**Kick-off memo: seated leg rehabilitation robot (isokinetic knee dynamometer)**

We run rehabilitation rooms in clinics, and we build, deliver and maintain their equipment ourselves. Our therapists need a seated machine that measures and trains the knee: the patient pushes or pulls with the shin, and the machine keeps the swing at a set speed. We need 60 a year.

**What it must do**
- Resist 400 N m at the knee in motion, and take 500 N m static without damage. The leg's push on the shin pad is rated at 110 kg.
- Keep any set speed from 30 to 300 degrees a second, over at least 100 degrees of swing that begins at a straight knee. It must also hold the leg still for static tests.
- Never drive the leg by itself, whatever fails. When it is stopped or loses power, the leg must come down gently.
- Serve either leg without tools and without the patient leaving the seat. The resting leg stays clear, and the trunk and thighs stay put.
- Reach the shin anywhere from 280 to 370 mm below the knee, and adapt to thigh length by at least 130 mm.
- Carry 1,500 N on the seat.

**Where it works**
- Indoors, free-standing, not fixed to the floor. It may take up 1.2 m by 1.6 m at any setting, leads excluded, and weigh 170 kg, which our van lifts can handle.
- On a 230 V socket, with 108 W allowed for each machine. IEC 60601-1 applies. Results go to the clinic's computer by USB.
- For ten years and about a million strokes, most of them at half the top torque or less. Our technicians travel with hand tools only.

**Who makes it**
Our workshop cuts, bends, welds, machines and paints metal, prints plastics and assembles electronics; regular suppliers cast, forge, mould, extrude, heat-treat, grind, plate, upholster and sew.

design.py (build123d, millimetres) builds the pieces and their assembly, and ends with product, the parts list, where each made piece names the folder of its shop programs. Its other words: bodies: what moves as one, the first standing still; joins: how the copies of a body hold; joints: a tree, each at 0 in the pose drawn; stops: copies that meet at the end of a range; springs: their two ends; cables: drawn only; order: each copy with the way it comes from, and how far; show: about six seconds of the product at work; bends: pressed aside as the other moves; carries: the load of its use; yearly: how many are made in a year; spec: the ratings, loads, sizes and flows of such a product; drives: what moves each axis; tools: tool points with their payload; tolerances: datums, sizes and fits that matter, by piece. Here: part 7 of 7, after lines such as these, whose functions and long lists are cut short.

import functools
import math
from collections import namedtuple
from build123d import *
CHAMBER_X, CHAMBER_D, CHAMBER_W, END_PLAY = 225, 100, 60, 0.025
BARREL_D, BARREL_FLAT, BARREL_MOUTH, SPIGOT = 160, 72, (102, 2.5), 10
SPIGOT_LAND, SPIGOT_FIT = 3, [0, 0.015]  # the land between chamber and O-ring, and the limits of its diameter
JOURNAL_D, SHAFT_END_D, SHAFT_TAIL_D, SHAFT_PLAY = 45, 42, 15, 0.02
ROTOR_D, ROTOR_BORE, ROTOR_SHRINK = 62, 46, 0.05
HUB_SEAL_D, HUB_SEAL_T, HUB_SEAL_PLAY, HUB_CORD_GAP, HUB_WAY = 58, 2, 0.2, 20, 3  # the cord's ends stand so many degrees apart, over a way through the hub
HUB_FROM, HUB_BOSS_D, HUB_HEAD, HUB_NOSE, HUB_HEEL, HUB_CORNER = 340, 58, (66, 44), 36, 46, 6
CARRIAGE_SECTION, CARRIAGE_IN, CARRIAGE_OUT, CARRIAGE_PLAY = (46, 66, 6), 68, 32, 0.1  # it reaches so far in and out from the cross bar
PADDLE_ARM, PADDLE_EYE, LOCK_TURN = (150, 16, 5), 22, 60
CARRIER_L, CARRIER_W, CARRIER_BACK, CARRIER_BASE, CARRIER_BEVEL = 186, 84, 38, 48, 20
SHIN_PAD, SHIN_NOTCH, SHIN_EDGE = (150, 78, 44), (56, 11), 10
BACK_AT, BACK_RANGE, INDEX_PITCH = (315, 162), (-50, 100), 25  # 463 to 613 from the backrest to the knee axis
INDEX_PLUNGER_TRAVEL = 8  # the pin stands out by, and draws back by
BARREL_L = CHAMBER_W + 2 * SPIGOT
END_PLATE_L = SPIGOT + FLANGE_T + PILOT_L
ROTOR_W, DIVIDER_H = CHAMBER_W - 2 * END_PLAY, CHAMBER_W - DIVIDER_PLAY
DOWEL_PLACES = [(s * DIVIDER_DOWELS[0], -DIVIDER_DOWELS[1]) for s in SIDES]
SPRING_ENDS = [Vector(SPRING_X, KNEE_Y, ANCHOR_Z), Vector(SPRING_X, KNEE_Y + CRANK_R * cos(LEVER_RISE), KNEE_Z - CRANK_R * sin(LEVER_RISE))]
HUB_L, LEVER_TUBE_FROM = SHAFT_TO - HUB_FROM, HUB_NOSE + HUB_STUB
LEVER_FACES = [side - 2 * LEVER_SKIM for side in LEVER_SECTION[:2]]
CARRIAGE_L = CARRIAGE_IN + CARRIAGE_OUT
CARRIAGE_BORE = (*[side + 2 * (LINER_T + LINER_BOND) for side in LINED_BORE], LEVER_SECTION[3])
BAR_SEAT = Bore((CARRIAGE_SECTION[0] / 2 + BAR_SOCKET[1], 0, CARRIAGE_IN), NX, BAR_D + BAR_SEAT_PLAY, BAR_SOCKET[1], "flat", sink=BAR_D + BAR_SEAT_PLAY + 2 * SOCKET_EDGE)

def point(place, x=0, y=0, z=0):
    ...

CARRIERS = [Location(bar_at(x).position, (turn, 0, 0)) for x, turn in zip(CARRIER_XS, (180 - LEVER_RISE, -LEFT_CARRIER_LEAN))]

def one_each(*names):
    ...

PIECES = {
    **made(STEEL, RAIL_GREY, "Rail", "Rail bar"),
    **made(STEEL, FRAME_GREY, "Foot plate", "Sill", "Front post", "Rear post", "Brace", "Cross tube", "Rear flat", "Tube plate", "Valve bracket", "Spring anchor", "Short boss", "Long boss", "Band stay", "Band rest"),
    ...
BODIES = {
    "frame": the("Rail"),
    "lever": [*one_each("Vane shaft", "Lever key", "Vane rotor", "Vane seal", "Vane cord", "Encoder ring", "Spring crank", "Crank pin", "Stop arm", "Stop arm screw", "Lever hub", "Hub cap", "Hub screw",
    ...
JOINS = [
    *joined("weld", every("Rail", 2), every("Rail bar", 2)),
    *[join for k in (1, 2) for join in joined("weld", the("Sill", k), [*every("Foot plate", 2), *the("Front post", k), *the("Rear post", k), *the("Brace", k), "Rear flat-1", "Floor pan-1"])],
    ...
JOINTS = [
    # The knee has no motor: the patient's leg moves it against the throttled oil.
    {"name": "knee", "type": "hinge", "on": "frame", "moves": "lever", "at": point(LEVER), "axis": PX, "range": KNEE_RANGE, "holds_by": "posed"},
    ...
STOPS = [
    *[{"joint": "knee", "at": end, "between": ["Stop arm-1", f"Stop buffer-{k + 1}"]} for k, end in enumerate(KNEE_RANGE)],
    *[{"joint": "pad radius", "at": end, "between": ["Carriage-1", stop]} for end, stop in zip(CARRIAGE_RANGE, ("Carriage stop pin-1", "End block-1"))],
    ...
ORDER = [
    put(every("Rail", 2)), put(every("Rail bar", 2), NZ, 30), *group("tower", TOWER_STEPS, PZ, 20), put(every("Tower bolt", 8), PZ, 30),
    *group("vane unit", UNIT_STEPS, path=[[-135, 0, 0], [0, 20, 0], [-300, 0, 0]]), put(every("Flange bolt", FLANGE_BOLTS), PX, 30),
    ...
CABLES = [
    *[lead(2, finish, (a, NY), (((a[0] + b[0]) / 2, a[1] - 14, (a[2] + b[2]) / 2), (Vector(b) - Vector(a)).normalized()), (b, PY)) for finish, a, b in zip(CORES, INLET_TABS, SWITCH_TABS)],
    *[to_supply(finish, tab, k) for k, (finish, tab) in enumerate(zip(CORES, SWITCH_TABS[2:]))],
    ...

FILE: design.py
SHOW = [
    {"move": {"pad lock": LOCK_TURN, "index": INDEX_PLUNGER_TRAVEL}, "seconds": 0.3}, {"move": {"pad radius": -30, "seat depth": -2 * INDEX_PITCH}, "seconds": 0.6},
    {"move": {"pad lock": 0, "index": 0, "throttle": 55}, "seconds": 0.3},
    {"move": {"knee": 80, "tail": -40}, "seconds": 1.3, "steady": True}, {"move": {"knee": -15, "tail": 0}, "seconds": 1.6, "steady": True}, {"move": {"throttle": 42}, "seconds": 0.2},
    {"move": {"knee": 80, "tail": -40}, "seconds": 0.8, "steady": True}, {"move": {"knee": 0, "tail": 0}, "seconds": 0.65, "steady": True}, {"move": {"throttle": 0}, "seconds": 0.2}]

# The vane's end play is the barrel's length less both spigots and the rotor's width.
SEAT_R, SPIGOT_R, HUB_R = (CHAMBER_D + BARREL_D) / 4 + 8, CHAMBER_D / 2 - 10, (HUB_SEAL_D + ROTOR_D) / 4


def dowel_holes(z):
    return [{"at": [x, y, z], "position": 0.02} for x, y in DOWEL_PLACES]


def spigot_land(z):
    return {"at": [0, CHAMBER_D / 2, z], "size": SPIGOT_FIT, "ra": 0.4}


TOLERANCES = {
    "Vane rotor": {"general": "ISO 2768-fH", "datums": [[0, HUB_R, 0]], "features": [{"at": [0, HUB_R, ROTOR_W], "place": 0.01, "ra": 0.4}, {"at": [0, ROTOR_BORE / 2, ROTOR_W / 2], "size": "H6"}]},
    "Divider": {"general": "ISO 2768-fH", "datums": [[0, -SPIGOT_R, 0]], "features": [{"at": [0, -SPIGOT_R, DIVIDER_H], "place": 0.01}, *dowel_holes(DIVIDER_H / 2)]},
    "Barrel": {"general": "ISO 2768-fH", "datums": [[0, SEAT_R, 0]], "features": [{"at": [0, SEAT_R, BARREL_L], "place": 0.01}, {"at": [0, CHAMBER_D / 2, BARREL_L / 2], "size": "H6", "ra": 0.4}]},
    "Front plate": {"general": "ISO 2768-fH", "datums": [[0, SEAT_R, SPIGOT]], "features": [{"at": [0, SPIGOT_R, 0], "place": 0.01, "ra": 0.4}, spigot_land(SPIGOT_LAND / 2), *dowel_holes(SPIGOT / 2)]},
    "Rear plate": {"general": "ISO 2768-fH", "datums": [[0, SEAT_R, END_PLATE_L - SPIGOT]],
                   "features": [{"at": [0, SPIGOT_R, END_PLATE_L], "place": 0.01, "ra": 0.4}, spigot_land(END_PLATE_L - SPIGOT_LAND / 2), *dowel_holes(END_PLATE_L - SPIGOT / 2)]},
    "Lever hub": {"general": "ISO 2768-mK", "datums": [[0, (SHAFT_END_D + HUB_BOSS_D) / 4, 0]], "features": [{"at": [0, SHAFT_END_D / 2, HUB_L / 2], "size": "H7"}]},
    "Lever tube": {"general": "ISO 2768-mK", "datums": [[-LEVER_FACES[0] / 2, 0, HUB_NOSE], [0, -LEVER_FACES[1] / 2, HUB_NOSE]],
                   "features": [{"at": [LEVER_FACES[0] / 2, 0, HUB_NOSE], "place": 0.03}, {"at": [0, LEVER_FACES[1] / 2, HUB_NOSE], "place": 0.03}]},
    "Carriage": {"general": "ISO 2768-mK", "datums": [[-CARRIAGE_BORE[0] / 2, 0, CARRIAGE_L / 4], [0, -CARRIAGE_BORE[1] / 2, CARRIAGE_L / 4]],
                 "features": [{"at": [CARRIAGE_BORE[0] / 2, 0, CARRIAGE_L / 4], "place": 0.05}, {"at": [0, CARRIAGE_BORE[1] / 2, CARRIAGE_L / 4], "place": 0.05},
                              {"at": [BAR_SEAT.at[0] - BAR_SEAT.depth / 2, BAR_SEAT.d / 2, CARRIAGE_IN], "size": "H8"}]}}

product = {
    "name": "Seated leg rehabilitation robot: isokinetic knee dynamometer",
    "yearly": 60,
    "pieces": PIECES,
    "bodies": BODIES,
    "joins": JOINS,
    "joints": JOINTS,
    "stops": STOPS,
    "springs": [{"copy": copy, "from": ["frame", point(Pos(SPRING_ENDS[0]))], "to": ["lever", point(Pos(SPRING_ENDS[1]))]} for copy in one_each("Balance spring", "Inner spring")],
    "bends": [["Cuff tail-1", copy] for copy in one_each("Seat tube", "Seat flat", "Seat bolt", "Ankle plate")],
    "drives": [{"joint": "throttle", "by": ["Stepper stator-1", "Stepper shaft-1"], "rated": 0.6, "peak": 0.8, "speed": 900, "brake": False}],
    "tools": [{"on": f"Shin pad-{k + 1}", "at": point(carrier, z=CARRIER_BASE + SHIN_PAD[2] - SHIN_NOTCH[1]), "payload_kg": 110} for k, carrier in enumerate(CARRIERS)],  # the leg's push at 400 N m
    "cables": CABLES,
    "order": ORDER,
    "show": SHOW,
    "tolerances": TOLERANCES,
    "carries": [{"on": ["Seat cover-1"], "newtons": 1500}],
    "spec": {"grams": 130000,
             "volts": 230, "watts": 108,
             "loads": [{"joint": "knee", "newton_metres": 500}, {"in": "Barrel-1", "bar": 100}, {"in": "Manifold-1", "bar": 100}]},
}
